**Background**
Surveyors and training schools inspect roofs, bridges and masts with cameras and sensors too heavy for small drones. They drive to the site, often alone, and buy from dealers who also do the repairs. We need a folding electric six-rotor drone that carries such a payload. We have a general machine and sheet-metal shop, an assembly room and an electronics bench. Our suppliers cover mouldings, castings, forgings, composites, tube, springs, rubber, coatings, circuit boards and motors.

**Goals**
- Carry 6 kg for at least 12 minutes.
- Reach a peak thrust of at least 2.5 times the loaded take-off weight, for gusts.
- Fold into 920 x 850 x 500 mm with battery and propellers on.
- Be opened by one person in three minutes, with bare hands and no loose pieces.
- Let a dealer change an arm, a motor unit or a leg with hand tools.

**Constraints**
- 500 a year, at a works cost of 3,000 euros with battery and a share of the tooling.
- Wheelbase 1,200 mm, measured between opposite rotor axes.
- At most 13 kg with battery and without payload.
- Power from 12-cell, 44.4 V lithium polymer packs, which customers can already charge.
- The payload hangs underneath on four M4 screws in a 60 mm square. It may be 180 mm high and 230 mm wide, and must clear the ground.
- The payload plugs into a five-pin, A-coded M12 socket to IEC 61076-2-101, with battery voltage at 2 A, a CAN pair and a trigger line.
- Work outdoors in sun and drizzle.
- Withstand a landing that puts twice the loaded take-off weight on one skid.

The designer's answer:

**What six rotors must lift**

I start from mass. I estimate 11.4 kg with battery, so loaded take-off is 17.4 kg, or 171 N. Each rotor hovers at about 30 N. For the gust reserve I aim at 90 N a rotor.

On a 1,200 mm wheelbase, neighbouring rotor axes stand 600 mm apart. I take 568 mm propellers, which leave 32 mm between tips. A 500 mm propeller would leave more room, but hover power rises roughly as 568/500, or 14 percent, and flight time is what the customer pays for.

A loaded hover needs about 0.9 N m at 3,100 rpm, and full thrust 2.6 N m at 5,400 rpm. A direct-drive outrunner of 180 rpm/V gives 60/(2π x 180) = 0.053 N m per ampere. At the controller's 60 A limit that is 3.2 N m. Its continuous rating is 1.2 N m, so both points are covered without gears. Two 626 bearings sit 15 mm apart between centres, and the lower one takes the 90 N of thrust, about a tenth of its static rating. The propeller's gyroscopic load on them is still to be worked out.

I estimate 50 A from the battery in a loaded hover. Using 80 percent of a 16 Ah pack gives 16 x 0.8 / 50 = 0.26 h, or 15 minutes. That settles the pack at 3.9 kg.

**Folding six arms round one body**

Arms that unplug would leave six loose pieces and six exposed connectors. Arms that fold down keep a small plan, but with the arm plane at 390 mm and 335 mm from hinge to rotor, the pods would hang 390 - 335 - 37 = 18 mm off the ground, in the grass. So the arms swing sideways by 112.5 degrees about vertical pins, each lying across its neighbour's hinge, where a polyurethane clip holds it. The pods then stand 374 mm from the centre. Over pods, skids and canopy the folded drone measures about 820 x 755 x 453 mm.

The price is an order of opening. Each pod blocks a neighbouring arm, so it must be swung part way open before that arm can be straightened.

At full thrust the hinge sees 90 N x 335 mm = 30 N m. A latch beside the pin would be quicker, but 0.1 mm of play over the 22 mm between the hinge ears becomes 1.5 mm at the rotor. Instead the moving knuckle drops into a half-round cradle on the fixed fork, and a sleeve screws over both on an M40 x 2 thread. A 15 degree cone in the sleeve wedges the two together. It takes 13 turns an arm. The sleeve stays captive on the tube, with an O-ring to stop it rattling.

Fork, knuckle and sleeve are moulded in glass-filled nylon. Six of each per drone make 3,000 a year, enough to pay for moulds with slides. The hinge bores are reamed afterwards, and the sleeve's thread and cone are turned.

The propeller blades fold too. Each turns on a steel bush between an aluminium hub and a tie plate, and spin-up throws it out. I reckon about 32 g a blade, centred 125 mm out. At 5,400 rpm that pulls 0.032 x 0.125 x 565² = 1.3 kN, or 20 MPa on the 8 x 8.2 mm bearing area of the eye. Moist glass-filled nylon breaks near 100 MPa, but thrust also bends the blade's root; that stress has to be worked out, and the blade run for fatigue.

**Tubes at this price**

The arms are 30 x 26 mm tubes. Carbon-epoxy is the stiff choice, but there are twelve arm tubes and four legs in every drone, and the cost aim makes me take sawn phenolic laminate. At the edge of the root clamp the stress is 90 N x 498 mm / 1,155 mm³ = 39 MPa, against roughly 100 MPa for the laminate. The fork's screw holes see 90 x 377 / 1,155 = 29 MPa, up to three times that at their edges, so they need a fatigue test.

Stiffness is the weak side. With a modulus near 7 GPa the arm bends up about 30 mm at full thrust and 10 mm in a hover. The flight controller must be tuned for that. If it cannot be, a carbon tube of the same diameters fits every seat.

**The body as a beam**

Two flat plates with spacers would hold the arms, but would leave the sides open to rain. A moulded nylon tub holds them and closes the sides and floor. Each inner tube lies in two saddles 24 mm apart, under a moulded clamp with four M3 screws. By itself that clamp would have to resist 90 x 526 / 24 = 2 kN at the outer saddle. I therefore lay a 2 mm aluminium ring over all six clamps and key it to them with tongues. Ring and tub floor then work as the flanges of one beam, 54 mm deep. What pull that leaves on the screws' inserts must be calculated before release. The canopy is ASA, which stands sunlight, and closes on a foam gasket.

**Battery, payload and legs**

The pack lies in a bay of bent aluminium sheet, open at the rear, between a rubber buffer and a padded lip, under two straps. The payload screws into standoffs beneath the same floor. I hang this bay on the upper rungs of the landing gear, so that the 9.9 kg of battery and payload goes into the legs and not into the middle of the tub's thin floor. Laser cutting and bending need no tools of their own, which suits one bay per drone.

The payload face is 212 mm above ground, and the legs leave about 260 mm of width there. The legs splay by 20 degrees, which puts the skids 422 mm apart. A skid touches level ground only with the rubber caps at its ends. With twice take-off weight shared by the two caps, each leg takes 171 N. Its sideways part, 58 N, acts 222 mm below the upper rung's collar, which the bay floor ties across. That gives 55 MPa in the 15 x 11 mm tube. The skid has the same diameters, and its caps bear 119 mm beyond the legs, so between the legs it sees 171 x 119 / 236 = 86 MPa, close to the laminate's limit. If it all comes down on one end of the skid, 342 N acts 119 mm beyond the leg, and 342 x 119 / 236 = 172 MPa would break a laminate tube. The skids are therefore aluminium 6061-T6, which yields at about 240 MPa and adds 74 g a drone.

The legs are not yet fit for that landing. They stand 96 mm apart, so the nearer one takes 342 x (119 + 96) / 96 = 766 N. Its sideways part, 262 N, puts up to 262 x 222 / 236 = 246 MPa in the laminate, depending on how much the other leg helps through skid and rungs. That sharing has to be worked out, and legs, tees, rungs and sockets sized for it; the model doesn't have this yet.

**Pods and wiring**

The speed controller sits in the pod, under the motor. Kept in the body, it would need three heavy phase wires through every hinge. Now two 12 AWG wires and a thin throttle pair pass. The pod base is die-cast aluminium with fins, since it must carry thrust and shed heat. Whether motor and controller stay cool enough in a long hover is to be measured. Stator, windings and magnet ring are bought, and we turn the parts that hold them.

Half folded, the arm lead bends to an estimated 6 mm radius, tighter than I like, so it needs a folding test, and a wider path through the joint if strands break. In the body each arm has its own 40 A fuse on the distribution board, and the battery plug is the isolator. The payload socket has a 3 A fuse.

**Building and mending it**

The tub gets its inserts, sockets, landing gear, distribution board and bay. Then come the inner arms, clamps and ring, and the outer arms on their hinge pins. Pods are soldered, closed and tried on the bench, and their leads are drawn through the arm, plug first. Avionics, canopy, battery and propellers follow.

A dealer opens the canopy, lifts out the avionics tray, unplugs the lead, and takes off either the pod at its clamp or the outer arm at its pin. An inner arm also needs the ring and its root clamp off. For a leg, that whole side of the landing gear comes off first; then the leg's lower bolt, rung clamps and pins are undone. That is hand-tool work, but the pins sit in blind holes and must be drawn out.

**Check against the brief**

- Wheelbase 1,200 mm and 44.4 V supply: met.
- Payload mounting and room: met, with 212 mm of height and 260 mm of width against 180 and 230.
- Payload socket: met, on a 3 A fuse; it is rated 60 V and 4 A, against 50.4 V from a full pack and 2 A.
- Folded size: met, at 820 x 755 x 453 mm against 920 x 850 x 500.
- Mass 13 kg: estimated at 11.4 kg, to be weighed.
- 12 minutes: estimated at 15, to be tested.
- Thrust: 6 x 90 / 171 = 3.2 times take-off weight by calculation, to be tested. It draws about 240 A, so it lasts only seconds.
- Opening in three minutes: no tools and no loose pieces; the time is to be tested, because of the fixed order and the 13 turns.
- Sun and drizzle: missed for the battery and its plug, to be tested for the rest. ASA canopy, gasket, closed motor bell and cable seals are there for them, but the battery and its plug have little more than the body above as shelter. They need a rain cover, which is still to be drawn.
- Landing: missed if all the load comes on one end of a skid. The skid tube holds by calculation, at 172 MPa against 240, but the nearer leg and its fittings are not sized for it. Shared by both ends, legs and skid hold by calculation, at 55 MPa against 100 and 86 against 240; the skid's fittings, sockets, rungs and tub are to be tested.
- Repair with hand tools: met for an arm and a motor unit; to be tested for a leg, because of its blind pins. If they won't draw, longer pins must stand out far enough for pliers.
- Cost: not costed; parts, battery and tooling share must be priced against the 3,000 euros. Laminate tube, sixfold moulded pieces and the untooled sheet bay serve it.

The points I trust least are the legs and their fittings in a landing on one skid end, the arms' flex, the pull on the inserts at the arm roots, and the lead at the hinge.

design.py (build123d, millimetres) builds the pieces and their assembly, and ends with product, the parts list, where each made piece names the folder of its shop programs. Its other words: bodies: what moves as one, the first standing still; joins: how the copies of a body hold; joints: a tree, each at 0 in the pose drawn; stops: copies that meet at the end of a range; order: each copy with the way it comes from, and how far; show: about six seconds of the product at work; bends: pressed aside as the other moves; carries: the load of its use; yearly: how many are made in a year; spec: the ratings, loads, sizes and flows of such a product; drives: what moves each axis; tools: tool points with their payload; balances: it walks, flies, swims or balances; harnesses: wires and cables with their ends, holds and runs, cut to length. Part 1 of 3:

FILE: design.py
"""Folding inspection hexacopter, 1200 mm wheelbase, standing folded. The nose points to -y."""

from functools import cache
from math import asin, copysign, cos, degrees, hypot, radians, sin, tan

from build123d import *


# Skeleton. Heights of body, arm and pod pieces count from the plane of the arm tubes.
ARMS = 6
ARM_Z = 390
WHEELBASE = 1200
HINGE_R = 265
OUTER_L = WHEELBASE / 2 - HINGE_R
PIN_OFFSET = 22
FOLD = 112.5
TUBE_D = 30  # sold ground to d10, which gives the collars their clearance
TUBE_WALL = 2
TUBE_SEAT = TUBE_D + 0.1
DRAFT, CORE_DRAFT = 1, 0.5
CAST_DRAFT = 3
CLEAR = {2.5: 2.9, 3: 3.4, 4: 4.5}  # ISO 273 clearance holes
PITCH = {2.5: 0.45, 3: 0.5, 4: 0.7}  # ISO 261 coarse threads

# Body tub
RIM = [(121.5, 19), (100, 46), (92.5, 87), (36, 119.5)]  # a quarter of the canopy's outline
RIM_R = RIM[0][0]
BODY_TOP, BODY_KNEE, BODY_BOTTOM = 20, -30, -34
BODY_INSETS = (2.3, 6, 9)  # from the canopy's outline, at top, knee and bottom
BODY_WALL = 3
BODY_FLOOR = BODY_BOTTOM + BODY_WALL
COLLAR_D, COLLAR_L = 35, 1.2
VENTS, VENT_PITCH, VENT_W, VENT_H, VENT_Z = 6, 7.5, 3, 20, -17
VENT_DEPTH = 1.3  # the grille is blind, so that no rain passes the gasket by
RIB, RIB_TOP = 1.8, -23
BOSS_D, INSERT_L = 8, 6
ROOT_R = 70  # inner end of the arm tubes
SADDLE_R, SADDLE_TOP, WEB_TOP = (74, 98), -0.3, -2.3
ROOT_SCREW_Y = 19.5
ROOT_SCREWS = [(r, s * ROOT_SCREW_Y) for r in SADDLE_R for s in (1, -1)]
ROOT_PEG_R, ROOT_PEG_D = sum(SADDLE_R) / 2, 5
ROOT_FLANGE, ROOT_SHELL, ROOT_TOP = 4, 2.5, 18
ROOT_TONGUE = (2.4, 20)  # two on each root clamp, in slots of the top plate
TOP_T, TOP_EDGE = 2, 4.8  # the top plate, and its margin round the root screws

# Canopy
SKIRT_Z, LEDGE_Z = 18, 22
CANOPY_CORNER, CANOPY_EDGE = 4, 2
NOSE_Z, CHEEK_X = -4, 53
CANOPY_WALL, LIP_WALL, LEDGE_W = 2.4, 1.9, 4.6
GASKET_T = 3  # closed-cell foam, squeezed a third
ROOF = [  # y, crown height, then (x, height) of the spine's shoulder, the side ridge and its foot
    (-126, 21, (34, 21), (74, 28), (90, 27)),
    (-104, 36, (34, 35), (73, 36), (89, 31)),
    (-78, 47, (34, 45), (70, 43), (84, 34)),
    (-48, 56, (33, 54), (66, 50), (78, 36)),
    (-14, 61, (31, 60), (62, 56), (75, 38)),
    (20, 63, (28, 62), (58, 57), (75, 38)),
    (48, 61, (25, 60), (55, 54), (73, 37)),
    (70, 57, (22, 56), (53, 48), (70, 35)),
    (88, 49, (20, 48), (51, 39), (68, 33)),
    (106, 37, (19, 36), (50, 33), (68, 32)),
    (126, 29, (19, 29), (50, 29), (68, 29)),
]
EAVE = (130, 30)
ROOF_BLENDS = (0.85, 0.3, 0.8, 0.25, 0.1)  # where the roundings meet, between one corner of a section and the next
CANOPY_SCREWS = [(sx * x, sy * y) for x, y in ((30, 104), (85, 46)) for sx in (1, -1) for sy in (1, -1)]
WELL_D, WELL_FLOOR = 5, 2.5

# Fold joint, along the arm from the hinge plane
JOINT_GAP = 0.5
FORK_D, FORK_L, FORK_STOP = 35.5, 56, 3.5
FORK_SCREW_X = (-20, -42)
FORK_PADS, FORK_SEATS = (7.5, 10), (FORK_D / 2 + 0.3, FORK_D / 2) * 2
CABLE_BORE = 25
TUBE_HOLE = 3.1  # the screws peg and clock the tubes
LINER_D, LINER_BORE, LINER_L, LINER_X = TUBE_D - 2 * TUBE_WALL - 0.2, 18.5, 32, -47  # an XT60 plug passes the bore
LINER_LEAD, LINER_MOUTH = 0.5, 1.5  # chamfers outside and inside
EAR_R, EAR_IN, EAR_OUT, EAR_BACK = 6.5, 11, 17.5, 15
EAR_POCKETS, EAR_WEB = [(-6.9, -11.5, 8.2, 12), (-4.3, 13, 13, 13)], 2.5
PIN_D, PIN_L, CORED_EYE = 5, 35, 4.2
TONGUE_R, TONGUE_HALF = 5.5, EAR_IN - 0.2
KNUCKLE_D, KNUCKLE_L, KNUCKLE_STOP = 33, 46, 2.5
KNUCKLE_LINER_X, KNUCKLE_SCREW_ANGLES = 10, (45, 135)
KNUCKLE_SCREW_X = [KNUCKLE_LINER_X + x - LINER_X for x in FORK_SCREW_X]
KNUCKLE_SEAT, KNUCKLE_WELL = 17.1, 6.2  # the screws' heads lie sunk under the sleeve's thread
CRADLE_D, CRADLE_L = KNUCKLE_D + 0.3, 42
LOCK_D, LOCK_PITCH, LOCK_FROM, LOCK_TO = 40, 2, 10, 39  # M40 x 2, half on the fork and half on the knuckle
LOCK_PLAY, LOCK_DEPTH, LOCK_CONE = 0.3, 0.54 * LOCK_PITCH, 15
LOCK_CREST = (LOCK_D - LOCK_PLAY) / 2
LOCK_ROOT = LOCK_CREST - LOCK_DEPTH
SLEEVE_D, SLEEVE_L, SLEEVE_TIP, SLEEVE_FLUTES = 44, 44, 35, 24
SLEEVE_THREAD, SLEEVE_RELIEF, SLEEVE_BARREL, SLEEVE_SHOULDER, SLEEVE_BORE = 22, 27.5, 31, 35, TUBE_D + 0.4
SLEEVE_PARK, SLEEVE_HOME = 69, 12.5  # at home its cone bears, with the shoulder 1.5 clear of the knuckle
CORD, RING_Z, RING_GROOVE = 1.5, 38, (32.5, 2)
CLIP_BOLT = (-2, 25)
CLIP_T, CLIP_WALL, CLIP_MOUTH, CLIP_EYE = 8, 5, 55, 4.5

# Motor pod, from the rotor's axis; the tube comes from -x
POD_D, POD_TOP, POD_BOTTOM = 74, 6, -12.5
POD_WALL = 2.4
POD_FLOOR = -10.5
NECK_L, NECK_R, TUBE_STOP = 76, 17.5, 40
POD_LUG = (-63, 22, 48)  # middle, length, width
POD_SCREWS = [(x, y) for x in (-57, -69) for y in (19.8, -19.8)]
LUG_BOTTOM, CLAMP_Z, CLAMP_TOP = -4, POD_TOP + 0.2, 11.2  # the ears land on the base before they can bend far
GUSSET_W, GUSSET_TOP = 3.5, 15.5
CABLE_SEAL = (8, TUBE_D - 2 * TUBE_WALL + 2, 8)  # bore, diameter and length of the free sponge, which keeps spray out
SEAL_R, SEAL_OFFSET, SEAL_PROUD = ROOT_R + 20, 2, 2.6  # its bore lies off centre; at the pod it stands out of the tube
SEAL_SLIT = [(0, -SEAL_OFFSET), (-2.6, -17), (2.6, -17)]  # a wedge, which the tube squeezes shut
CABLE_HOLE, DRAIN, DRAIN_D = 11, (20, 12), 2  # through the pod's wall and floor
LOCATOR_X, LOCATOR_Z = -63, 19.3
MOTOR_PCD, MOTOR_SEAT = 60, 3
FIN_Z = -16
LENS_X, LENS_Z, LENS = -36, -18, (26, 22, 9)
LAMP_X, LAMP_WINDOW = -28, 6
ESC_D, ESC_Z, ESC_NOTCH = 64, -9.5, 11
ESC_SCREWS = [(0, 27), (0, -27)]
HEAT_PAD, BRIDGE_Y = (42, 22, 1.5), -7  # the pad lies under the six transistors
PCB_T, BOARD_HOLE = 1.6, {2.5: 2.7, 3: 3.2}

# Motor
BELL_D, BELL_BORE, BELL_Z, BELL_GROOVE, BELL_SEAM, BELL_TOP = 73, 70, 8, 27.5, 30.5, 33
STATOR_D, STATOR_H, STATOR_Z, SLOTS, POLES = 62, 15, 10.5, 24, 28
END_TURNS = 2.3
BASE_TOP, BASE_SPIGOT = 7.2, 68.6
TOWER_D, TOWER_FOOT, TOWER_TOP, TOWER_LIP = 24, 28, 25.5, 16
LEAD_HOLE, LEAD_R = 12, 23  # shut round the leads with silicone sealant, like the spigot's seam
SHAFT_D, BEARING_D, BEARING_W, BEARING_RACE = 6, 19, 6, 10.2  # bearing 626
BEARING_SEATS = (BEARING_D - 0.01, BEARING_D + 0.02)  # the lower is fixed (M7), the upper slides (G7)
PRELOAD, PRELOAD_HIGH = (15.3, 18.6, 0.25), 1  # wave washer under the upper bearing, 1.9 high when free
BEARING_Z = (MOTOR_SEAT, 18)
BEARING_TOP = BEARING_Z[1] + BEARING_W
SPACER = (6.1, 8, BEARING_Z[1] - BEARING_Z[0] - BEARING_W)  # between the inner rings
SHAFT_END, SHAFT_TOP, GROOVE_D, GROOVE_W = 0.8, 48, 5, 0.75  # groove for DIN 6799 size 5
COVER_D, COVER_FLAT, COVER_SKIRT, COVER_WALL = 23, 9, 2, 1  # bearing cover
COVER_GAP = 0.8  # under the shaft's end: more than the wave washer can give
COVER_SEAT, COVER_Z = COVER_D + 1, MOTOR_SEAT + 0.7  # its recess in the stator base, with room for the sealant and the gate's vestige
CAP_REGISTER, CAP_BOSS, CAP_NOSE = 28.5, (32, 26.5), 9
JOURNAL_D, CAP_BORE = SHAFT_D - 0.006, SHAFT_D - 0.03  # g5: slides into the bearings, pressed in the rotor cap
HEAD_ROOT, CAP_LEAD = 0.5, 0.8  # the cone under the shaft's head, and the lead-in that clears it
BOND = 0.02  # glue line of the stator and the magnet ring
PILOT_D = 10

# Propeller
HUB_D, HUB_W, HUB_TOP, HUB_PCD = 34, 16, 39.5, 25
PIVOT_R, PIVOT_D, PIVOT_L, PIVOT_SEAT = 26, 8, 13, 1  # a steel bush, screwed tight between hub and tie plate
PIVOT_BORE, PIVOT_WASHER = 4.1, (8.4, 16)
WAVE, WAVE_HIGH = (8.2, 14, 0.15), 0.6  # the wave washer that gives a blade its friction, 1.1 high when free
WASHER_T, BLADE_ROOT_D, BLADE_ROOT_T = 1.6, 19, 8.2
BLADE_Z = HUB_TOP + WASHER_T + BLADE_ROOT_T / 2
TIE_Z, TIE_T, TIE_W = HUB_TOP - PIVOT_SEAT + PIVOT_L, 2, 15
BLADE_LAND = 0.9
BLADE_CORE, BLADE_CORE_ARC = (6.3, 7.9, 1.2), 110  # pockets on the eye's unloaded side: radii and floor
BLADE_RIB = (21, 24, 2, 4.8)  # on the back of the root: middle, length, width and top
BLADE = [  # from the pivot: x, leading edge, trailing edge, thickness, pitch angle, rise, camber; 240 mm pitch
    (3, 8, -8, 5.3, 0, 0, 0),
    (11, 9.5, -9.5, 5.3, 3, 0.1, 0),
    (22, 13.5, -14.5, 4.8, 9, 0.5, 0.4),
    (38, 19, -21, 4.3, 16, 1.1, 1.4),
    (55, 22, -25, 4, 19.5, 1.7, 2.1),
    (75, 21.5, -24.5, 3.7, 19, 2.3, 2.3),
    (105, 20, -22.5, 3.4, 16, 3.2, 2.2),
    (145, 18, -19.5, 3, 13, 4.2, 2),
    (185, 15.5, -16.5, 2.6, 10.5, 5, 1.7),
    (220, 13.5, -14, 2.2, 9, 5.5, 1.4),
    (245, 12, -12, 1.9, 8, 5.8, 1.2),
    (258, 10.5, -10.5, 1.6, 7.5, 6, 1),
]
FOIL = ((0, 0, 0), (0.25, 1.7, 1.3), (0.6, 0.9, 1.4), (1, 0, 0))  # control points: shares of the chord, the thickness and the camber

# Landing gear; stations count up the leg from the skid's axis
LEG_D, LEG_WALL, LEG_Y, SPLAY = 15, 2, 48, 20
LEG_SEAT, FITTING_D = LEG_D + 0.1, 19.5
SKID_X, SKID_L = 211, 348
FOOT_D, FOOT_L, FOOT_END = 24, 44, 5
FOOT_BORE = LEG_D - 0.8  # stretched over the skid
SKID_Z = FOOT_D / 2
LEG_TOP = (ARM_Z + BODY_BOTTOM - SKID_Z) / cos(radians(SPLAY))
TEE_L, TEE_H, TEE_STOP, TEE_BOLT = 28, 32, 9.5, 21
BOLT_PAD, CROSS_HOLE = 10.2, 3.2
RUNGS = (102, 235)
RUNG_COLLAR, RUNG_H, RUNG_W, RUNG_BOLT_Y = 26, 14, 9, 31
RUNG_SLOTS, RUNG_SLOT = (0, 12.5, -12.5), (3, 10, 1)  # middles; width, length and corner
RUNG_SLITS, RUNG_SLIT = (33, -33), (1.5, 26, 0.5)  # the clamps' slits, narrow between stout jaws
SOCKET_L, SOCKET_STOP, SOCKET_BOLT, SOCKET_FLANGE = 42, 6, 30, 3.5
SOCKET_SCREWS = [(-24, 0), (-6, 14), (-6, -14)]

# Battery bay; heights from its floor, which lies BAY_Z above the ground
BAY_W, BAY_L, BAY_Z, BAY_H = 140, 200, 220, 123
FLOOR_T, WALL_T, BAY_FLANGE, FLANGE_HOLE = 2.5, 1.5, 11, 7
FLOOR_EDGE = [(95, 10), (108, 20), (120, 20), (120, 64), (108, 66), (82, 88), (82, 112)]  # a quarter
FLOOR_EAR = 14
FRONT_SCREW_X, SIDE_SCREW_Y, CORNER_SCREW_Z = (-34, 34), (-78, 0, 78), (25, 100)
RETURN_L, RETURN_HOLE = 14, 9
FRONT_SLOTS, FRONT_SLOT = [(-27, 100), (27, 100), (0, 76)], (36, 12)
SIDE_SLOTS, SIDE_SLOT = [(y, 76) for y in range(-64, 65, 32)], (56, 12)
PAYLOAD_HOLES = 60
PAYLOAD_POST, PAYLOAD_POST_L = 7.1, 8  # M4 clinch standoffs in holes of their own size, their heads pressed flush from above; screws go 6 deep, from below
PAYLOAD_SCREWS = [(sx * PAYLOAD_HOLES / 2, sy * PAYLOAD_HOLES / 2) for sx in (1, -1) for sy in (1, -1)]
CLINCH_HOLE = 4.2
BATTERY, BUFFER = (128, 184, 76), (60, 40, 10)  # the pack lies between a buffer on the front wall and a padded lip of the floor
BATTERY_Y = WALL_T + BUFFER[2] + (BATTERY[1] - BAY_L) / 2
BUFFER_Z = 35
LIP_W, LIP_H, LIP_RELIEF = 50, 10, 3
LIP_PAD = (LIP_W, LIP_H, 2)
LIP_ROOT = BATTERY_Y + BATTERY[1] / 2 + LIP_PAD[2] - FLOOR_T  # where its bend starts
POLE_PITCH, POLE_D = 13, 8  # contacts of the QS8-S battery plug
PLUG, PLUG_NOSE, PLUG_KEY = (30, 15, 24), (27, 12, 12), 3.5  # two cut corners let it in one way only
PACK_SOCKET, PACK_SOCKET_Z = (32, 18, 18), 32  # on the pack's rear face, mouth up
MAT = (110, 170, 3)
STRAP_W, STRAP_T, STRAP_X = 20, 1.5, (-48, 48)  # they run lengthwise and close at the open rear

# Spring pins (ISO 8752), standoffs and grommet, as sold
RUNG_PIN_D = 2.5  # nominal diameter: that of the drilled hole
RUNG_PIN_L = 16  # length
RUNG_PIN_WALL = 0.5  # wall thickness
RUNG_PIN_CHAMFER = 0.5  # length of the tapered ends
RUNG_PIN_SLOT = 0.3  # slot width, fitted
STANDOFF_M = 3  # both threads, major diameter
STANDOFF_PITCH = 0.5  # thread pitch
STANDOFF_L = 25  # length of the hexagon, the height that it gives
STANDOFF_STUD = 6  # stud length
STANDOFF_AF = 5.5  # width across flats
STANDOFF_DEPTH = 6  # female thread depth
GROMMET_HOLE = 20  # hole in the panel
GROMMET_T = 3  # panel thickness
GROMMET_BORE = 15  # bore, for the cable
GROMMET_OD = 25  # flange diameter
GROMMET_F = 2  # flange thickness, each side
GROMMET_H = 7  # height over all
GROMMET_SKIN = 0  # skin that closes the bore at the outer face, 0 if open

# P-clip of the battery lead, as sold
LEAD_CLIP_D, LEAD_CLIP_W, LEAD_CLIP_T, LEAD_CLIP_BEND = 12, 10, 1.2, 1
LEAD_CLIP_HOLE, LEAD_CLIP_HX, LEAD_CLIP_END = 4.4, 14, 19  # the last two count from the cable's axis
LEAD_CLIP_Y = 84

# The payload's M12 socket (IEC 61076-2-101, A-coded), as sold
OUTLET_SPOTS = [(-1.945, 1.945), (1.945, 1.945), (1.945, -1.945), (-1.945, -1.945), (0, 0)]  # contacts 1 to 5, x and y: clockwise on a socket's face
OUTLET_PIND = 1  # pin diameter of the plug
OUTLET_KEYS = [90]  # keyways round the insert, only indicated
OUTLET_RIBS = []  # ribs round the insert in place of keyways (B), only indicated
OUTLET_KEYW = 0.9  # width of keyway or rib, only indicated
OUTLET_MATE = 12  # inner thread, which takes the screw of a cable plug with pins, pitch 1 mm
OUTLET_CORE = 8.4  # insert diameter
OUTLET_DEEP = 9  # depth of the room for the plug
OUTLET_THREAD = 16  # thread in the panel
OUTLET_FACE = 4  # front end above the seat
OUTLET_TAIL = 15  # housing behind the seat
OUTLET_CUP = 4  # length of the solder ends
OUTLET_L = 23  # length overall
OUTLET_FLANGE = 20  # flange diameter
OUTLET_FZ = 0  # where the flange begins
OUTLET_FT = 4  # flange thickness
OUTLET_NUT = 19  # nut across flats
OUTLET_NZ = -5  # where the nut begins
OUTLET_NUTT = 3  # nut thickness
OUTLET_HOLE, OUTLET_Z = OUTLET_THREAD + 0.5, 6.5  # in the tub's rear wall

# Electronics in the body
HUB_BOARD_R, HUB_BOARD_Z = 42, -6  # half the width across the flats of the distribution board
INLET, INLET_HOLE = [(-6.2, 0), (6.2, 0)], 5.6  # for the 6 AWG battery leads, 7.2 over their insulation
STANDOFFS = [(x, y) for x in (36.5, -36.5) for y in (21, -21)]
TRAY_Z, TRAY_T = HUB_BOARD_Z + PCB_T + STANDOFF_L, 2
TRAY_EDGE = [(22, 14), (43, 14), (43, 28), (26, 50), (26, 63)]  # a quarter
DAMPER_T, PAD_CORNER = 3, 3
CONTROLLER, RADIO, RADIO_Y = (40, 60, 15), (44, 28, 11), 47
GNSS_D, GNSS_H, GNSS_Y = 32, 12, -84  # its compass lies in the nose, away from the battery lead
PORT_Z = 6  # JST GH sockets of the modules: (x of the mouth, y, pins)
POWER_PORT, THROTTLE_PORT, GNSS_PORT, RADIO_PORT, PAYLOAD_PORT = PORTS = [
    (side * CONTROLLER[0] / 2, y, pins) for side, y, pins in ((1, 0, 6), (-1, 0, 7), (1, -20, 6), (-1, 20, 4), (1, 20, 3))]
GNSS_SOCKET, RADIO_SOCKET = (GNSS_D / 2, 0, 6), (-RADIO[0] / 2, 0, 4)

UP = (Align.CENTER, Align.CENTER, Align.MIN)
DOWN = (Align.CENTER, Align.CENTER, Align.MAX)
CUT = Mode.SUBTRACT


def lean(height, angle=DRAFT):
    return abs(height) * tan(radians(angle))


def polar(r, angle):
    return r * cos(radians(angle)), r * sin(radians(angle))


def bolt_circle(d):
    return [polar(d / 2, angle) for angle in (45, 135, 225, 315)]


def all_round(quarter):
    """The whole outline from its first quarter."""
    half = quarter + [(-x, y) for x, y in reversed(quarter)]
    return half + [(-x, -y) for x, y in half]


def outline(points, plane=Plane.XY, corner=0):
    with BuildSketch(plane) as sketch:
        Polygon(*points, align=None)
        if corner:
            fillet(sketch.vertices(), corner)
    return sketch.sketch


def turned(profile, plane=Plane.XY, arc=360, mode=Mode.ADD):
    """Revolves (radius, height) points about the plane's normal, starting from its x."""
    section = Plane(plane.origin, plane.x_dir, -plane.y_dir)
    return revolve(outline(profile, section), Axis(plane.origin, plane.z_dir), arc, mode=mode)


def posts(spots, d, root, tip, draft=DRAFT, plane=Plane.XY, mode=Mode.ADD):
    """Round bosses, or holes, of diameter d at the tip; they widen toward the root by their draft."""
    with BuildPart(mode=Mode.PRIVATE) as post:
        turned([(0, root), (d / 2 + lean(tip - root, draft), root), (d / 2, tip), (0, tip)])
    add([post.part.moved(plane.location * Pos(*spot)) for spot in spots], mode=mode)


def holes(spots, d, start, end, plane=Plane.XY):
    posts(spots, d, start, end, 0, plane, CUT)


def pad(place, length, width, corner, root, tip, draft=DRAFT, mode=Mode.ADD):
    """A drafted rib, lug or pocket with the given sizes at its tip."""
    sections = []
    for z, grow in ((root, lean(tip - root, draft)), (tip, 0)):
        with BuildSketch(Plane(place).offset(z)) as section:
            if corner:
                RectangleRounded(length + 2 * grow, width + 2 * grow, corner + grow)
            else:
                Rectangle(length + 2 * grow, width + 2 * grow)
        sections.append(section.sketch)
    return loft(sections, ruled=True, mode=mode)


def drafted(sketch, height, draft=DRAFT):
    """Extrudes a level sketch upward, narrowing by its draft."""
    face = sketch.face()
    extrude(-face if face.normal_at().Z > 0 else face, height, dir=(0, 0, 1), taper=draft)


def trough(r, start, end, draft, top, mode=Mode.ADD):
    """A round-bottomed section along x, with drafted sides up to the height top."""
    with BuildSketch(Plane.YZ.offset(start)) as section:
        with BuildLine():
            keel = CenterArc((0, 0), r, 180 + draft, 180 - 2 * draft)
            wide = r / cos(radians(draft)) + lean(top, draft)
            Polyline(keel @ 1, (wide, top), (-wide, top), keel @ 0)
        make_face()
    extrude(section.sketch, end - start, dir=(1, 0, 0), mode=mode)


# Where the links stand
BODY_AT = Pos(0, 0, ARM_Z)
ARM_AT = [BODY_AT * Rot(0, 0, 360 / ARMS * k) for k in range(ARMS)]
FORK_AT = [arm * Pos(HINGE_R, 0, 0) for arm in ARM_AT]
OUTER_AT = [fork * Pos(0, -PIN_OFFSET, 0) * Rot(0, 0, -FOLD) * Pos(0, PIN_OFFSET, 0) for fork in FORK_AT]
POD_AT = [outer * Pos(OUTER_L, 0, 0) for outer in OUTER_AT]
PIVOT_AT = [pod * Pos(0, y, 0) for pod in POD_AT for y in (PIVOT_R, -PIVOT_R)]
CLIP_AT = [fork * Pos(*CLIP_BOLT) * Rot(0, 0, 90 + 360 / ARMS - FOLD) for fork in FORK_AT]
CLIP_REACH = (CLIP_AT[0].inverse() * OUTER_AT[1]).position.X
SIDES = [Rot(0, 0, 0), Rot(0, 0, 180)]
LADDER_AT = [side * Pos(SKID_X, 0, SKID_Z) * Rot(0, -SPLAY, 0) for side in SIDES]
LEG_AT = [ladder * Pos(0, y, 0) for ladder in LADDER_AT for y in (LEG_Y, -LEG_Y)]
SOCKET_AT = [leg * Pos(0, 0, LEG_TOP) * Rot(0, SPLAY, 0) for leg in LEG_AT]
BAY_AT = Pos(0, 0, BAY_Z)
SOCKET_FACE = Plane(Rot(0, SPLAY, 0))
ROUND_TUBE = [Plane(Rot(angle, 0, 0)) for angle in (0, 90, 180, 270)]
KNUCKLE_SCREW_PLANES = [Plane(Rot(angle, 0, 0)) for angle in KNUCKLE_SCREW_ANGLES]
WALL_SLOPE = (BODY_INSETS[1] - BODY_INSETS[0]) / (BODY_TOP - BODY_KNEE)
OUTLET_WALL = Plane((0, RIM[-1][1] - BODY_INSETS[0] - WALL_SLOPE * (BODY_TOP - OUTLET_Z), OUTLET_Z), (1, 0, 0), (0, 1, -WALL_SLOPE))


# Body
def rim(inset, z, corner=0):
    """The canopy's outline, drawn in by inset, at height z."""
    corners = [Vector(*p) for p in all_round(RIM)]
    points = []
    for before, here, after in zip(corners[-1:] + corners, corners, corners[1:] + corners[:1]):
        a, b = (Vector(0, 0, 1).cross(edge.normalized()) for edge in (here - before, after - here))
        points.append(here + (a + b) * (inset / (1 + a.dot(b))))
    return outline([(p.X, p.Y) for p in points], Plane.XY.offset(z), corner)


def tub(depth=0):
    """The solid tub, less a skin of that depth."""
    top, knee, bottom = BODY_INSETS
    with BuildPart() as solid:
        loft([rim(bottom + depth / 2, BODY_BOTTOM + depth), rim(knee + depth, BODY_KNEE + depth / 3), rim(top + depth, BODY_TOP)], ruled=True)
    return solid.part


def keep_behind(face):
    """Keeps what lies behind a face across x, which leans back above and below the arm's plane."""
    back = face - lean(BODY_TOP)
    extrude(outline([(0, -BODY_TOP), (back, -BODY_TOP), (face, 0), (back, BODY_TOP), (0, BODY_TOP)], Plane.XZ), COLLAR_D, both=True, mode=Mode.INTERSECT)


def arm_collar():
    """The ring round the arm on +x, and the land that carries it up to the rim."""
    land = RIM_R - BODY_INSETS[0] + 0.5
    with BuildPart() as collar:
        trough(COLLAR_D / 2 + 0.5, RIM_R - 10, RIM_R, DRAFT, BODY_TOP)  # the land frees the ring from the mould
        keep_behind(land)
        posts([(0, 0)], COLLAR_D, RIM_R - 10, RIM_R, 0, Plane.YZ)
        keep_behind(land + COLLAR_L)
    return collar.part


def arm_niche():
    """Thins the web that is bored out of the collar."""
    with BuildPart() as niche:
        trough(TUBE_D / 2 - 0.5, RIM_R - 12, RIM_R, DRAFT, BODY_TOP)
        split(bisect_by=Plane(Pos(RIM_R - BODY_INSETS[0] - BODY_WALL + 0.4, 0, BODY_TOP) * Rot(0, -89.4, 0)))
    return niche.part


def vent_slots():
    nose = RIM[-1][1]
    with BuildPart() as slots:
        for k in range(VENTS):
            pad(Plane.XZ.location * Pos((k - (VENTS - 1) / 2) * VENT_PITCH, VENT_Z), VENT_W, VENT_H, 0, nose, nose - 10)
        add(tub(VENT_DEPTH), mode=CUT)
    return slots.part


def arm_saddle():
    """Two saddles for the arm on +x, the deep webs that tie them to the next arm's, and its sixth of the floor's rib grid."""
    with BuildPart() as saddle:
        for r in SADDLE_R:
            pad(Pos(r, 0), RIB + 0.8, 2 * ROOT_SCREW_Y, 0, BODY_FLOOR, SADDLE_TOP, 0.6)
        holes([(0, 0)], TUBE_D, ROOT_R, RIM_R, Plane.YZ)
        for y in (ROOT_SCREW_Y, -ROOT_SCREW_Y):
            pad(Pos(ROOT_PEG_R, y), SADDLE_R[1] - SADDLE_R[0], RIB + 0.4, 0, BODY_FLOOR, WEB_TOP, 0.6)
        for r in SADDLE_R:
            boss = Vector(r, ROOT_SCREW_Y).rotate(Axis.Z, -180 / ARMS)
            pad(Rot(0, 0, 180 / ARMS) * Pos(boss.X, 0), RIB, -2 * boss.Y, 0, BODY_FLOOR, WEB_TOP, 0.6)
        pad(Pos(69.3, 0), 88.6, RIB, 0, BODY_FLOOR, RIB_TOP)
        for r in (25, 55):
            pad(Pos(r, 0), RIB, 2 * lean(r, 30) + 1, 0, BODY_FLOOR, RIB_TOP)
    return saddle.part


def make_body(bored=True):
    leg_screws = [tuple((socket * Pos(*spot)).position)[:2] for socket in SOCKET_AT for spot in SOCKET_SCREWS]
    root_screws = [tuple((arm * Pos(*spot)).position)[:2] for arm in ARM_AT for spot in ROOT_SCREWS]
    with BuildPart() as body:
        add(tub())
        with PolarLocations(0, ARMS):
            add(arm_collar())
        add(tub(BODY_WALL), mode=CUT)
        with PolarLocations(0, ARMS):
            add(arm_niche(), mode=CUT)
            add(arm_saddle())
        add(vent_slots(), mode=CUT)
        posts(root_screws + CANOPY_SCREWS, BOSS_D, BODY_FLOOR, SADDLE_TOP, 0.6)
        posts(STANDOFFS, BOSS_D, BODY_FLOOR, HUB_BOARD_Z, 0.6)
        for spots, thread in ((leg_screws, 3), ([(LEAD_CLIP_HX, LEAD_CLIP_Y)], 4)):  # for screws from below
            posts(spots, BOSS_D + thread - 3, BODY_FLOOR, BODY_BOTTOM + INSERT_L + 2)
            holes(spots, CLEAR[thread], BODY_BOTTOM, BODY_FLOOR)
            holes(spots, thread + 1, BODY_BOTTOM + 2, RIB_TOP)
        for spots, thread, top in ((root_screws, 3, SADDLE_TOP), (CANOPY_SCREWS, 2.5, SADDLE_TOP), (STANDOFFS, 3, HUB_BOARD_Z)):
            holes(spots, thread + 1, top, top - INSERT_L)  # seats of the heat-set inserts
            posts(spots, thread + 0.3, top - INSERT_L, BODY_FLOOR - 0.5, 0.6, mode=CUT)
        holes([(0, 0)], GROMMET_HOLE, BODY_BOTTOM, BODY_FLOOR)
        if bored:
            for k in range(ARMS):
                holes([(0, 0)], TUBE_D, RIM_R - 12, RIM_R + 1, Plane.YZ.rotated((0, 0, 360 / ARMS * k)))
            holes([(0, 0)], OUTLET_HOLE, 1, -BODY_WALL - 1, OUTLET_WALL)
    return body.part


def roof(drop=0):
    """All that lies under the canopy's top: a spine that narrows to the tail, a ridge each side, and flat wings."""
    sections = []
    for y, crown, *marks in ROOF:
        top, spine, ridge, foot, eave, ground = (Vector(x, y, z - drop) for x, z in ((0, crown), *marks, EAVE, (EAVE[0], NOSE_Z - 5)))
        valley = Vector((spine.X + ridge.X) / 2, y, ridge.Z - (ridge.Z - foot.Z) / 10)
        corners = [top, spine, valley, ridge, foot, eave]
        blends = [a + (b - a) * share for a, b, share in zip(corners, corners[1:], ROOF_BLENDS)]
        right = [*zip(blends, corners[1:], blends[1:]), (blends[-1], eave), (eave, ground)]
        left = [[Vector(-p.X, y, p.Z) for p in reversed(span)] for span in reversed(right)]
        spans = [*left, (left[-1][-1], top, blends[0]), *right, (ground, left[0][0])]
        sections.append(Face(Wire([Edge.make_bezier(*span) for span in spans])))
    with BuildPart() as solid:
        loft(sections)
    return solid.part


def under_skirt(lift=0, reach=130):
    """All that lies under the canopy's edge, which dips at the nose."""
    nose_x = RIM[-1][0] + 1
    nose = [(-CHEEK_X, SKIRT_Z + lift), (-nose_x, NOSE_Z + lift), (nose_x, NOSE_Z + lift), (CHEEK_X, SKIRT_Z + lift)]
    with BuildPart() as solid:
        with Locations((0, 0, SKIRT_Z + lift)):
            Box(2 * reach, 2 * reach, reach, align=DOWN)
        extrude(outline(nose, Plane.XZ), reach, dir=(0, -1, 0), mode=CUT)
    return solid.part


def canopy_room():
    with BuildPart() as room:
        loft([rim(LEDGE_W, LEDGE_Z - 1), rim(LEDGE_W + 1.5, 70)], ruled=True)
        add(roof(CANOPY_WALL), mode=Mode.INTERSECT)
        loft([rim(LIP_WALL - 0.6, NOSE_Z - 2), rim(LIP_WALL, LEDGE_Z)], ruled=True)
    return room.part


def screw_wells(mode=CUT):
    posts(CANOPY_SCREWS, WELL_D, 45, SADDLE_TOP + WELL_FLOOR, 0.6, mode=mode)
    posts(CANOPY_SCREWS, CLEAR[2.5], SADDLE_TOP + WELL_FLOOR, SADDLE_TOP, mode=mode)


def make_canopy():
    with BuildPart() as canopy:
        loft([rim(inset, z, CANOPY_CORNER) for inset, z in ((-0.5, NOSE_Z - 1), (0, LEDGE_Z), (12, 70))], ruled=True)
        add(roof(), mode=Mode.INTERSECT)
        top_edges = [edge for face in canopy.faces() if face.normal_at().Z > 0.4 for edge in face.edges()]
        fillet([edge for edge in top_edges if top_edges.count(edge) == 1], CANOPY_EDGE)
        add(canopy_room(), mode=CUT)
        add(under_skirt(), mode=CUT)
        with BuildPart():
            posts(CANOPY_SCREWS, BOSS_D, 45, SADDLE_TOP, 0.6)
            add(roof(CANOPY_WALL / 2), mode=Mode.INTERSECT)
        screw_wells()
    return canopy.part


def make_gasket():
    with BuildPart() as gasket:
        extrude(rim(BODY_INSETS[0], 0), GASKET_T)
        extrude(rim(BODY_INSETS[0] + BODY_WALL + 0.2, 0), GASKET_T, mode=CUT)
    return gasket.part


def make_root_clamp():
    """Holds the tube in its saddles, and hands the arm's moment on to the top plate."""
    span, r = SADDLE_R[1] - SADDLE_R[0], TUBE_D / 2
    length, screws = span + BOSS_D, [(x - ROOT_PEG_R, y) for x, y in ROOT_SCREWS]
    with BuildPart() as clamp:
        Cylinder(r + ROOT_SHELL, length + 2, rotation=(0, 90, 0))
        pad(Pos(), length - 1, 3 * r, 0, 0, ROOT_TOP, mode=Mode.INTERSECT)
        pad(Pos(), length, 2 * ROOT_SCREW_Y + BOSS_D, BOSS_D / 2, 0, ROOT_FLANGE)
        for side in (1, -1):
            pad(Pos(side * span / 2, 0), BODY_WALL, 2 * ROOT_SCREW_Y, 0, 1, ROOT_TOP, 0.6)
            pad(Pos(0, side * ROOT_SCREW_Y), span, RIB + 0.4, 0, 1, ROOT_TOP, 0.6)
            pad(Pos(side * span / 2, 0), *ROOT_TONGUE, 1, ROOT_TOP, ROOT_TOP + TOP_T)
        posts(screws, BOSS_D - 0.8, 1, ROOT_TOP, 0.6)
        holes([(0, 0)], TUBE_D, -length, length, Plane.YZ)
        posts([(0, 0)], ROOT_PEG_D - 0.3, r + 1, r - TUBE_WALL)  # the peg clocks the tube
        posts(screws, CLEAR[3], ROOT_TOP, 0, 0.6, mode=CUT)
    return clamp.part


def make_top_plate():
    """A ring over the six root clamps: under thrust it is the frame's upper flange, and the tub's floor the lower."""
    turns = [Rot(0, 0, 360 / ARMS * k) for k in range(ARMS)]
    inner, outer = ([tuple((turn * Pos(r, y)).position)[:2] for turn in turns for y in (-ROOT_SCREW_Y, ROOT_SCREW_Y)] for r in SADDLE_R)
    edge, opening = offset(outline(outer), TOP_EDGE), offset(offset(outline(inner), -2 * TOP_EDGE), TOP_EDGE)
    with BuildPart() as plate:
        with BuildSketch():
            add(edge)
            add(opening, mode=CUT)
            with Locations(*inner, *outer):
                Circle(CLEAR[3] / 2, mode=CUT)
            with Locations(*[spot for spot in CANOPY_SCREWS if hypot(*spot) < SADDLE_R[1]]):
                Circle(BOSS_D / 2 + 1.5, mode=CUT)
            with Locations(*[turn * Pos(r, 0) for turn in turns for r in SADDLE_R]):
                RectangleRounded(ROOT_TONGUE[0] + 0.25, ROOT_TONGUE[1] + 0.6, 1, mode=CUT)
        extrude(amount=TOP_T)
    return plate.part


def make_sheet(length, width, thickness):
    """Mats and pads."""
    with BuildPart() as sheet:
        with BuildSketch():
            RectangleRounded(length, width, PAD_CORNER)
        extrude(amount=thickness)
    return sheet.part


def make_power_board():
    with BuildPart() as board:
        with BuildSketch() as sketch:
            RegularPolygon(HUB_BOARD_R, ARMS, major_radius=False, rotation=30)
            fillet(sketch.vertices(), 5)
        extrude(amount=PCB_T)
        holes(STANDOFFS, BOARD_HOLE[3], 0, PCB_T)
        holes(INLET, INLET_HOLE, 0, PCB_T)
    return board.part


def tray_outline():
    return outline(all_round(TRAY_EDGE), corner=6)


def make_tray():
    with BuildPart() as tray:
        extrude(tray_outline(), TRAY_T)
        holes(STANDOFFS, CLEAR[3], 0, TRAY_T)
    return tray.part


# Arms
def tube(d, wall, start, end, plane):
    turned([(d / 2 - wall, start), (d / 2, start), (d / 2, end), (d / 2 - wall, end)], plane)


def make_inner_tube():
    with BuildPart() as arm:
        tube(TUBE_D, TUBE_WALL, ROOT_R, HINGE_R - FORK_STOP, Plane.YZ)
        holes([(ROOT_PEG_R, 0)], ROOT_PEG_D, 0, TUBE_D)
        for plane in ROUND_TUBE:
            holes([(HINGE_R + x, 0) for x in FORK_SCREW_X], TUBE_HOLE, 5, TUBE_D, plane)
    return arm.part


def make_tube_liner():
    """Bonded into the tube's end on each side of the fold, where it takes the screws of fork or knuckle."""
    r, bore = LINER_D / 2, LINER_BORE / 2
    end = [(bore, LINER_MOUTH), (bore + LINER_MOUTH, 0), (r - LINER_LEAD, 0), (r, LINER_LEAD)]
    with BuildPart() as liner:
        turned(end + [(radius, LINER_L - x) for radius, x in reversed(end)], Plane.YZ)
        for plane in ROUND_TUBE:
            holes([(x - LINER_X, 0) for x in FORK_SCREW_X], 3, 5, LINER_D, plane)
    return liner.part


def make_outer_tube():
    with BuildPart() as arm:
        tube(TUBE_D, TUBE_WALL, KNUCKLE_STOP, OUTER_L - TUBE_STOP, Plane.YZ)
        holes([(OUTER_L + LOCATOR_X, 0)], TUBE_HOLE, 0, TUBE_D)
        for plane in KNUCKLE_SCREW_PLANES:
            holes([(x, 0) for x in KNUCKLE_SCREW_X], TUBE_HOLE, 5, TUBE_D, plane)
    return arm.part


def lock_cone(x):
    """The radius, at x from the hinge plane, of the cone by which the sleeve wedges knuckle and cradle together."""
    return LOCK_ROOT - 0.05 - (x - LOCK_TO) * tan(radians(LOCK_CONE))


LOCK_NOSE = [(LOCK_CREST, LOCK_TO - 1.2), (lock_cone(LOCK_TO), LOCK_TO), (lock_cone(CRADLE_L), CRADLE_L), (0, CRADLE_L)]
*SLEEVE_CONE, SLEEVE_RUN_OUT = [(lock_cone(SLEEVE_HOME + z), z) for z in (SLEEVE_RELIEF, SLEEVE_BARREL, SLEEVE_BARREL + 2)]


def lock_grooves(side):
    """The lock thread's groove on the +y or -y half of the joint, turn by turn, from behind the sleeve's home out past the nose."""
    past, root = 10, LOCK_PITCH / 8
    crest = root + lean(LOCK_DEPTH + 0.1, 30)
    with BuildLine() as path:
        Helix(LOCK_PITCH, LOCK_PITCH * (180 + 2 * past) / 360, LOCK_CREST)
    with BuildPart() as groove:
        sweep(outline([(LOCK_ROOT, -root), (LOCK_CREST + 0.1, -crest), (LOCK_CREST + 0.1, crest), (LOCK_ROOT, root)], Plane.XZ), path.line, is_frenet=True)
    start = (-90 if side > 0 else 90) - past
    first = LOCK_FROM + LOCK_PITCH * start / 360
    turns = int((LOCK_TO - LOCK_FROM) / LOCK_PITCH) + 2
    return [groove.part.moved(Plane.YZ.location * Pos(0, 0, first + k * LOCK_PITCH) * Rot(0, 0, start)) for k in range(turns)]


def fork_ears():
    """The plate above the joint's gap: the hinge ear on one side, the clip's lug on the other."""
    with BuildPart() as ears:
        with BuildSketch(Plane.XY.offset(EAR_IN - 0.5)) as plate:
            with BuildLine():
                FilletPolyline((-JOINT_GAP, 0), (-JOINT_GAP, 8 - PIN_OFFSET), (EAR_R, 5 - PIN_OFFSET), (EAR_R, -PIN_OFFSET), radius=2)
                pin = CenterArc((0, -PIN_OFFSET), EAR_R, 0, -140)
                lug = CenterArc(CLIP_BOLT, EAR_R, 0, 150)
                Polyline(pin @ 1, (-EAR_BACK, -13), (-EAR_BACK, 13), lug @ 1)
                Polyline(lug @ 0, (CLIP_BOLT[0] + EAR_R, 4), (-JOINT_GAP, 4), (-JOINT_GAP, 0))
            make_face()
        drafted(plate.sketch, EAR_OUT - EAR_IN + 0.5)
        for x, y, length, width in EAR_POCKETS:
            pad(Pos(x, y), length, width, 3.5, EAR_OUT, EAR_IN + EAR_WEB, mode=CUT)
    return ears.part


def fork_gap(side, reach=35):
    """The room between the ears on one side; it opens outward."""
    y, half = side * reach, EAR_IN + lean(reach - PIN_OFFSET - 3, 0.6)
    inner = EAR_IN - lean(PIN_OFFSET + 3, 0.6)
    with BuildPart() as gap:
        extrude(outline([(0, -inner), (y, -half), (y, half), (0, inner)], Plane.YZ), FORK_L, both=True)
    return gap.part


def fork_bore(mode=CUT):
    r = TUBE_SEAT / 2
    mouth = r + lean(FORK_L - FORK_STOP, CORE_DRAFT)
    turned([(0, -FORK_L), (mouth + 0.5, -FORK_L), (mouth, 1 - FORK_L), (r, -FORK_STOP), (CABLE_BORE / 2 + 0.1, -FORK_STOP), (CABLE_BORE / 2, -JOINT_GAP), (0, -JOINT_GAP)],
           Plane.YZ, mode=mode)


def make_fork(drilled=True):
    r = FORK_D / 2
    with BuildPart() as fork:
        add(fork_ears())
        mirror(about=Plane.XY)
        add([fork_gap(1), fork_gap(-1)], mode=CUT)
        turned([(0, -FORK_L), (r - 0.8, -FORK_L), (r, 0.8 - FORK_L), (r, -JOINT_GAP), (0, -JOINT_GAP)], Plane.YZ)
        for side in (1, -1):  # flat seats for the upper and lower screws, and a round boss between them
            posts([(x, 0) for x in FORK_SCREW_X], FORK_PADS[0], 0, side * FORK_SEATS[0], 5)
            posts([(sum(FORK_SCREW_X) / 2, 0)], FORK_PADS[1], 0, side * LOCK_CREST, 5)
        with BuildPart():  # the cradle, in which the straightened knuckle lies
            turned([(0, -8), (r - 1, -8), (LOCK_CREST, -1), *LOCK_NOSE], Plane.YZ.rotated((180, 0, 0)))
            split(bisect_by=Plane.ZX.offset(JOINT_GAP / 2))
            add(lock_grooves(1), mode=CUT)
        posts([(0, 0)], CRADLE_D, CRADLE_L + 1, -JOINT_GAP, CORE_DRAFT, Plane.YZ.rotated((180, 0, 0)), CUT)
        fork_bore()
        pad(Plane.XZ.location, 2 * TONGUE_R + 1, 2 * EAR_IN - 0.3, 0, r + 1, PIN_OFFSET - TONGUE_R - 0.4, 0.6, CUT)  # room for the tongue
        for side in (1, -1):
            posts([(0, -PIN_OFFSET), CLIP_BOLT], CORED_EYE, side * FORK_D, side * (EAR_IN - 1), mode=CUT)
        if drilled:
            holes([(0, -PIN_OFFSET)], PIN_D, -FORK_D, FORK_D)
            for plane in ROUND_TUBE:
                holes([(x, 0) for x in FORK_SCREW_X], CLEAR[3], 5, FORK_D, plane)
    return fork.part


def knuckle_bore(mode=CUT):
    r = TUBE_SEAT / 2
    mouth = r + lean(KNUCKLE_L - KNUCKLE_STOP, CORE_DRAFT)
    turned([(0, JOINT_GAP), (CABLE_BORE / 2 + 0.5, JOINT_GAP), (CABLE_BORE / 2 + 0.6, KNUCKLE_STOP), (r, KNUCKLE_STOP), (mouth, KNUCKLE_L - 0.5), (mouth + 0.3, KNUCKLE_L),
            (0, KNUCKLE_L)], Plane.YZ, mode=mode)


def knuckle_well(depth=3):
    """The pocket of a screw's head; its sides flare so far that it draws from the mould."""
    with BuildPart() as well:
        for z in (0, depth):
            with BuildSketch(Plane.XY.offset(z)):
                Rectangle(KNUCKLE_WELL + 2 * lean(z, 2 * DRAFT), KNUCKLE_WELL + 2 * lean(z, KNUCKLE_SCREW_ANGLES[0] + DRAFT))
        loft()
    return well.part


def make_knuckle(drilled=True):
    r, well = KNUCKLE_D / 2, knuckle_well()
    with BuildPart() as knuckle:
        with BuildSketch() as tongue:
            with BuildLine():
                eye = CenterArc((0, -PIN_OFFSET), TONGUE_R, 80, 230)
                Polyline(eye @ 1, (LOCK_FROM - 2, -17), (LOCK_FROM - 2, -11), (1, -11), eye @ 0)
            make_face()
        drafted(tongue.sketch, TONGUE_HALF)
        posts([(0, -PIN_OFFSET)], CORED_EYE, TONGUE_HALF, 0, mode=CUT)
        posts([(4.3, -18.2)], 2, TONGUE_HALF, 0, mode=CUT)  # cores out the tongue's root
        mirror(about=Plane.XY)
        turned([(0, JOINT_GAP), (r - 3, JOINT_GAP), (r, JOINT_GAP + 0.4), (r + lean(KNUCKLE_L, CORE_DRAFT), KNUCKLE_L), (0, KNUCKLE_L)], Plane.YZ)
        with BuildPart():  # the knuckle's half of the lock thread
            turned([(0, LOCK_FROM - 1.5), (r - 1, LOCK_FROM - 1.5), (LOCK_CREST, LOCK_FROM), *LOCK_NOSE], Plane.YZ)
            split(bisect_by=Plane.XZ.offset(JOINT_GAP / 2))
            add(lock_grooves(-1), mode=CUT)
            with Locations(*[plane.location * Pos(x, 0, KNUCKLE_SEAT) for plane in KNUCKLE_SCREW_PLANES for x in KNUCKLE_SCREW_X]):
                add(well, mode=CUT)
        knuckle_bore()
        if drilled:
            holes([(0, -PIN_OFFSET)], PIN_D, -KNUCKLE_D, KNUCKLE_D)
            for plane in KNUCKLE_SCREW_PLANES:
                holes([(x, 0) for x in KNUCKLE_SCREW_X], TUBE_HOLE, 5, KNUCKLE_D, plane)
    return knuckle.part


def make_sleeve(threaded=True):
    r, neck, stock = SLEEVE_D / 2, SLEEVE_BORE / 2, 0.2
    core = LOCK_D / 2 - LOCK_DEPTH - stock
    throat = SLEEVE_CONE[1][0] - stock
    with BuildPart() as sleeve:
        turned([(core, 0), (r, 0), (r - lean(SLEEVE_BARREL + 2, 0.6), SLEEVE_BARREL + 2), (SLEEVE_TIP / 2, SLEEVE_L), (neck, SLEEVE_L), (neck + 0.1, SLEEVE_SHOULDER),
                (throat - 0.05, SLEEVE_SHOULDER), (throat, SLEEVE_BARREL), (SLEEVE_CONE[0][0] - stock, SLEEVE_RELIEF)])
        with PolarLocations(r + 1.1, SLEEVE_FLUTES), Locations(Pos(0, 0, 4) * Rot(0, -DRAFT, 0)):
            Cylinder(1.6, SLEEVE_L, align=UP, mode=CUT)
        if threaded:
            turned([(0, 0), (LOCK_D / 2, 0), (LOCK_D / 2, SLEEVE_RELIEF), SLEEVE_CONE[0], SLEEVE_RUN_OUT, (0, SLEEVE_RUN_OUT[1])], mode=CUT)
            holes([(0, 0)], RING_GROOVE[0], RING_Z - RING_GROOVE[1] / 2, RING_Z + RING_GROOVE[1] / 2)
    return sleeve.part


def make_clip():
    r, half = TUBE_D / 2, EAR_IN - 0.05
    with BuildPart() as clip:
        with BuildSketch() as jaws:
            with BuildLine():
                seat = CenterArc((CLIP_REACH, 0), r, 180, CLIP_MOUTH - 180)
                back = CenterArc((CLIP_REACH, 0), r + CLIP_WALL, CLIP_MOUTH + 10, 55)
                Polyline(seat @ 1, (CLIP_REACH + 14, 16.5), (CLIP_REACH + 12.5, 20), back @ 0)  # lead-in
                Polyline(back @ 1, (CLIP_REACH - 26, half - 1), (2, half - 1), (2, 0))
                mirror(about=Plane.XZ)
            make_face()
        drafted(jaws.sketch, CLIP_T / 2)
        pad(Pos(19.5, 0), 25, 13, 2, CLIP_T / 2, 1.5, mode=CUT)
        mirror(about=Plane.XY)
        Cylinder(CLIP_EYE, 2 * half, rotation=(90, 0, 0))
        posts([(0, 0)], CORED_EYE, half, -half, 0.6, Plane.ZX, CUT)
    return clip.part


# Motor pod
def tube_bed():
    """The room of the tube in the pod's neck; its end leans by the draft."""
    with BuildPart() as bed:
        trough(TUBE_D / 2, -2 * NECK_L, 0, CAST_DRAFT, POD_TOP)
        split(bisect_by=Plane(Pos(-TUBE_STOP, 0, -TUBE_D / 2) * Rot(0, -88.5, 0)))
    return bed.part

def make_pod_base(drilled=True):
    r, inner = POD_D / 2, POD_D / 2 - POD_WALL
    floor_r = inner - lean(POD_TOP - POD_FLOOR, CAST_DRAFT)
    with BuildPart() as base:
        trough(NECK_R, -NECK_L, -25, 2, POD_TOP)
        split(bisect_by=Plane(Pos(-NECK_L, 0, POD_TOP) * Rot(0, 88.5, 0)))
        turned([(0, POD_BOTTOM), (r - 1.5, POD_BOTTOM), (r - 0.5, POD_BOTTOM + 1), (r, POD_TOP), (0, POD_TOP)])
        extrude(outline([(-25, -26.5), (-25, 26.5), (-47, 16), (-47, -16)], Plane.XY.offset(POD_TOP)), POD_TOP - POD_BOTTOM - 2, dir=(0, 0, -1), taper=2)
        pad(Pos(POD_LUG[0], 0), *POD_LUG[1:], 4, POD_TOP, LUG_BOTTOM, 2)
        pad(Pos(LENS_X, 0), *LENS[:2], 6, -8, LENS_Z, 2)
        for y in range(-21, 22, 6):  # cooling fins
            reach = (27 ** 2 - y ** 2) ** 0.5
            pad(Pos(max(reach - 19, 0) / 2, y), reach + min(reach, 19), 1.8, 0.8, POD_BOTTOM + 0.5, FIN_Z, 5)
        posts(ESC_SCREWS, 6, POD_BOTTOM + 0.5, FIN_Z - 1, CAST_DRAFT)
        turned([(0, POD_FLOOR), (floor_r - 1, POD_FLOOR), (floor_r, POD_FLOOR + 1), (inner, POD_TOP), (0, POD_TOP)], mode=CUT)
        add(tube_bed(), mode=CUT)
        for angle in (45, 135, 225, 315):
            pad(Rot(0, 0, angle) * Pos(MOTOR_PCD / 2 + 1.2, 0), 8.8, 6.5, 2, POD_FLOOR - 0.5, MOTOR_SEAT, CAST_DRAFT)
        posts(ESC_SCREWS, 6, POD_FLOOR - 0.5, ESC_Z, CAST_DRAFT)
        if drilled:
            holes(POD_SCREWS, 3, POD_TOP, LUG_BOTTOM)
            holes(bolt_circle(MOTOR_PCD), CLEAR[3], POD_BOTTOM, MOTOR_SEAT)
            holes(ESC_SCREWS, 2.5, ESC_Z, FIN_Z - 1)
            holes([(LAMP_X, 0)], LAMP_WINDOW, LENS_Z, ESC_Z)
            holes([(0, -SEAL_OFFSET)], CABLE_HOLE, -TUBE_STOP - 1, 2 - inner, Plane.YZ)  # the rim above it stays whole
            holes([DRAIN], DRAIN_D, POD_BOTTOM, POD_FLOOR)
    return base.part


def make_pod_clamp(drilled=True):
    middle, length = -(NECK_L + 35) / 2, NECK_L - 35
    with BuildPart() as clamp:
        posts([(0, 0)], 2 * NECK_R, -NECK_L - 1, -31, 0, Plane.YZ)
        pad(Pos(middle, 0), length - 1, 3 * NECK_R, 0, CLAMP_Z, NECK_R + 1, 2, Mode.INTERSECT)
        pad(Pos(POD_LUG[0], 0), *POD_LUG[1:], 4, CLAMP_Z, CLAMP_TOP, CAST_DRAFT)
        for y, top in ((6, 19), (-6, 19), (11.5, 16), (-11.5, 16)):
            pad(Pos(middle - 1, y), length - 7, 2, 0, CLAMP_Z + 1, top, CAST_DRAFT)
        pad(Pos(POD_LUG[0], 0), GUSSET_W, POD_LUG[2] - 2, 1, CLAMP_Z + 1, GUSSET_TOP, CAST_DRAFT)
        posts([(LOCATOR_X, 0)], 6.5, CLAMP_Z + 1, LOCATOR_Z, CAST_DRAFT)
        turned([(0, -NECK_L - 1), (TUBE_D / 2, -NECK_L - 1), (TUBE_D / 2, 0.2 - TUBE_STOP), (0, 1.5 - TUBE_STOP)], Plane.YZ, mode=CUT)
        posts([(0, 0)], POD_D + 1.4, NECK_R + 3, CLAMP_Z, 2, mode=CUT)  # clears the bell
        if drilled:
            holes(POD_SCREWS, CLEAR[3], CLAMP_Z, CLAMP_TOP)
            holes([(LOCATOR_X, 0)], 3, CLAMP_Z, LOCATOR_Z)
    return clamp.part


def make_lens():
    length, width, height = LENS
    with BuildPart() as lens:
        pad(Pos(), length - 3, width - 3, 5, 0, -height, 9)
        fillet(lens.edges().group_by(Axis.Z)[0], 4)
        offset(amount=-1.6, openings=lens.faces().sort_by(Axis.Z)[-1])
    return lens.part


def make_esc_board():
    with BuildPart() as board:
        Cylinder(ESC_D / 2, PCB_T, align=UP)
        holes(bolt_circle(MOTOR_PCD + 1), ESC_NOTCH, 0, PCB_T)
        holes(ESC_SCREWS, BOARD_HOLE[2.5], 0, PCB_T)
    return board.part


# Turned outlines of the motor, (radius, height); fits take their play off the shaft
BASE_OVER = [(TOWER_D / 2 - 0.5, TOWER_TOP), (TOWER_D / 2 - BOND, TOWER_TOP - 0.5), (TOWER_D / 2 - BOND, STATOR_Z), (TOWER_FOOT / 2, STATOR_Z),
             (TOWER_FOOT / 2, BASE_TOP), (POD_D / 2, BASE_TOP)]
BASE_UNDER = [(BASE_SPIGOT / 2 - 0.5, MOTOR_SEAT), (BASE_SPIGOT / 2, MOTOR_SEAT + 0.5), (BASE_SPIGOT / 2, POD_TOP), (POD_D / 2, POD_TOP)]
COVER_RECESS = [(COVER_SEAT / 2 + 0.2, MOTOR_SEAT), (COVER_SEAT / 2, MOTOR_SEAT + 0.2), (COVER_SEAT / 2, COVER_Z)]
LOWER_SEAT, UPPER_SEAT = [  # the lip between them takes thrust from below and the wave washer from above
    [(BEARING_D / 2 + 0.4, mouth), (d / 2, mouth + copysign(0.7, lip - mouth)), (d / 2, lip), (TOWER_LIP / 2, lip)]
    for d, mouth, lip in zip(BEARING_SEATS, (COVER_Z, TOWER_TOP), (BEARING_Z[0] + BEARING_W, BEARING_Z[1] - PRELOAD_HIGH))]
CAP_UNDER = [(CAP_NOSE / 2, BEARING_TOP), (CAP_NOSE / 2, CAP_BOSS[1]), (CAP_BOSS[0] / 2, CAP_BOSS[1]), (CAP_BOSS[0] / 2, CAP_REGISTER),
             (BELL_BORE / 2 - 0.3, CAP_REGISTER), (BELL_BORE / 2 - BOND, CAP_REGISTER + 0.3), (BELL_BORE / 2 - BOND, BELL_SEAM), (BELL_D / 2, BELL_SEAM)]
CAP_EDGE = [(BELL_D / 2, BELL_TOP - 1), (BELL_D / 2 - 1, BELL_TOP)]
SHAFT_JOURNAL = [(SHAFT_D / 2 - 0.3, SHAFT_END), (JOURNAL_D / 2, SHAFT_END + 0.5), (JOURNAL_D / 2, BELL_TOP - HEAD_ROOT), (JOURNAL_D / 2 + HEAD_ROOT, BELL_TOP),
                 (PILOT_D / 2 - 0.02, BELL_TOP)]
SHAFT_HEAD = [(PILOT_D / 2 - 0.02, SHAFT_TOP - 0.5), (PILOT_D / 2 - 0.52, SHAFT_TOP)]


def make_stator_base():
    with BuildPart() as base:
        turned(BASE_OVER + BASE_UNDER[::-1] + COVER_RECESS + LOWER_SEAT + UPPER_SEAT[::-1])
        holes(bolt_circle(MOTOR_PCD), 3, MOTOR_SEAT, BASE_TOP)
        holes([(LEAD_R, 0)], LEAD_HOLE, MOTOR_SEAT, BASE_TOP)
    return base.part


def make_bearing_cover():
    """A dish that keeps the phase leads off the shaft's end and the circlip. It is set in silicone sealant, and prised off to change the bearings."""
    bottom = SHAFT_END - COVER_GAP - COVER_WALL
    with BuildPart() as cover:
        with BuildSketch(Plane.XZ):
            with BuildLine():
                FilletPolyline((0, bottom), (COVER_FLAT / 2, bottom), (COVER_D / 2 - lean(COVER_SKIRT), COVER_Z - COVER_SKIRT), (COVER_D / 2, COVER_Z), radius=1.5 * COVER_WALL)
                offset(amount=COVER_WALL, side=Side.LEFT)
            make_face()
        revolve(axis=Axis.Z)
        split(bisect_by=Plane.XY.offset(COVER_Z), keep=Keep.BOTTOM)
    return cover.part


def make_ring(bore, outside, width):
    """Bushes, washers and bearing rings."""
    with BuildPart() as ring:
        tube(outside, (outside - bore) / 2, 0, width, Plane.XY)
    return ring.part


def make_cable_seal():
    """Closed-cell sponge, slit so that it goes round the threaded cable. One shuts the inner tube at its root; one is squeezed against the pod's wall."""
    bore, outside, length = CABLE_SEAL
    with BuildPart() as seal:
        with BuildSketch():
            Circle(outside / 2)
            with Locations((0, -SEAL_OFFSET)):
                Circle(bore / 2, mode=CUT)
            Polygon(*SEAL_SLIT, align=None, mode=CUT)
        extrude(amount=length)
    return seal.part


def make_wave_washer(bore, outside, sheet, high):
    wave = (high - sheet) / 2
    rims = [Edge.make_spline([(*polar(d / 2, a), wave + wave * cos(radians(3 * a))) for a in range(0, 360, 10)], periodic=True) for d in (bore, outside)]
    with BuildPart() as washer:
        extrude(Face.make_surface_from_curves(*rims), amount=sheet, dir=(0, 0, 1))
    return washer.part


@cache
def make_stator_stack():
    with BuildPart() as stack:
        with BuildSketch():
            Circle(STATOR_D / 2)
            Circle(STATOR_D / 2 - 1.2, mode=CUT)
            with PolarLocations(STATOR_D / 2, SLOTS, 180 / SLOTS):
                Rectangle(4, 1.8, mode=CUT)
            with PolarLocations(STATOR_D / 2 - 7.5, SLOTS):
                Rectangle(14, 2.4)
            Circle(17.5)
            Circle(TOWER_D / 2, mode=CUT)
        extrude(amount=STATOR_H)
    return stack.part


def make_windings():
    with BuildPart() as windings:
        with BuildSketch(Plane.XY.offset(-END_TURNS)):
            with PolarLocations(0, SLOTS):
                Polygon((19, -2.2), (29.2, -3.5), (29.2, 3.5), (19, 2.2), align=None)
        extrude(amount=STATOR_H + 2 * END_TURNS)
        tube(41, 2, -END_TURNS, -0.5, Plane.XY)  # the links between the coils
        add(make_stator_stack(), mode=CUT)
    return windings.part
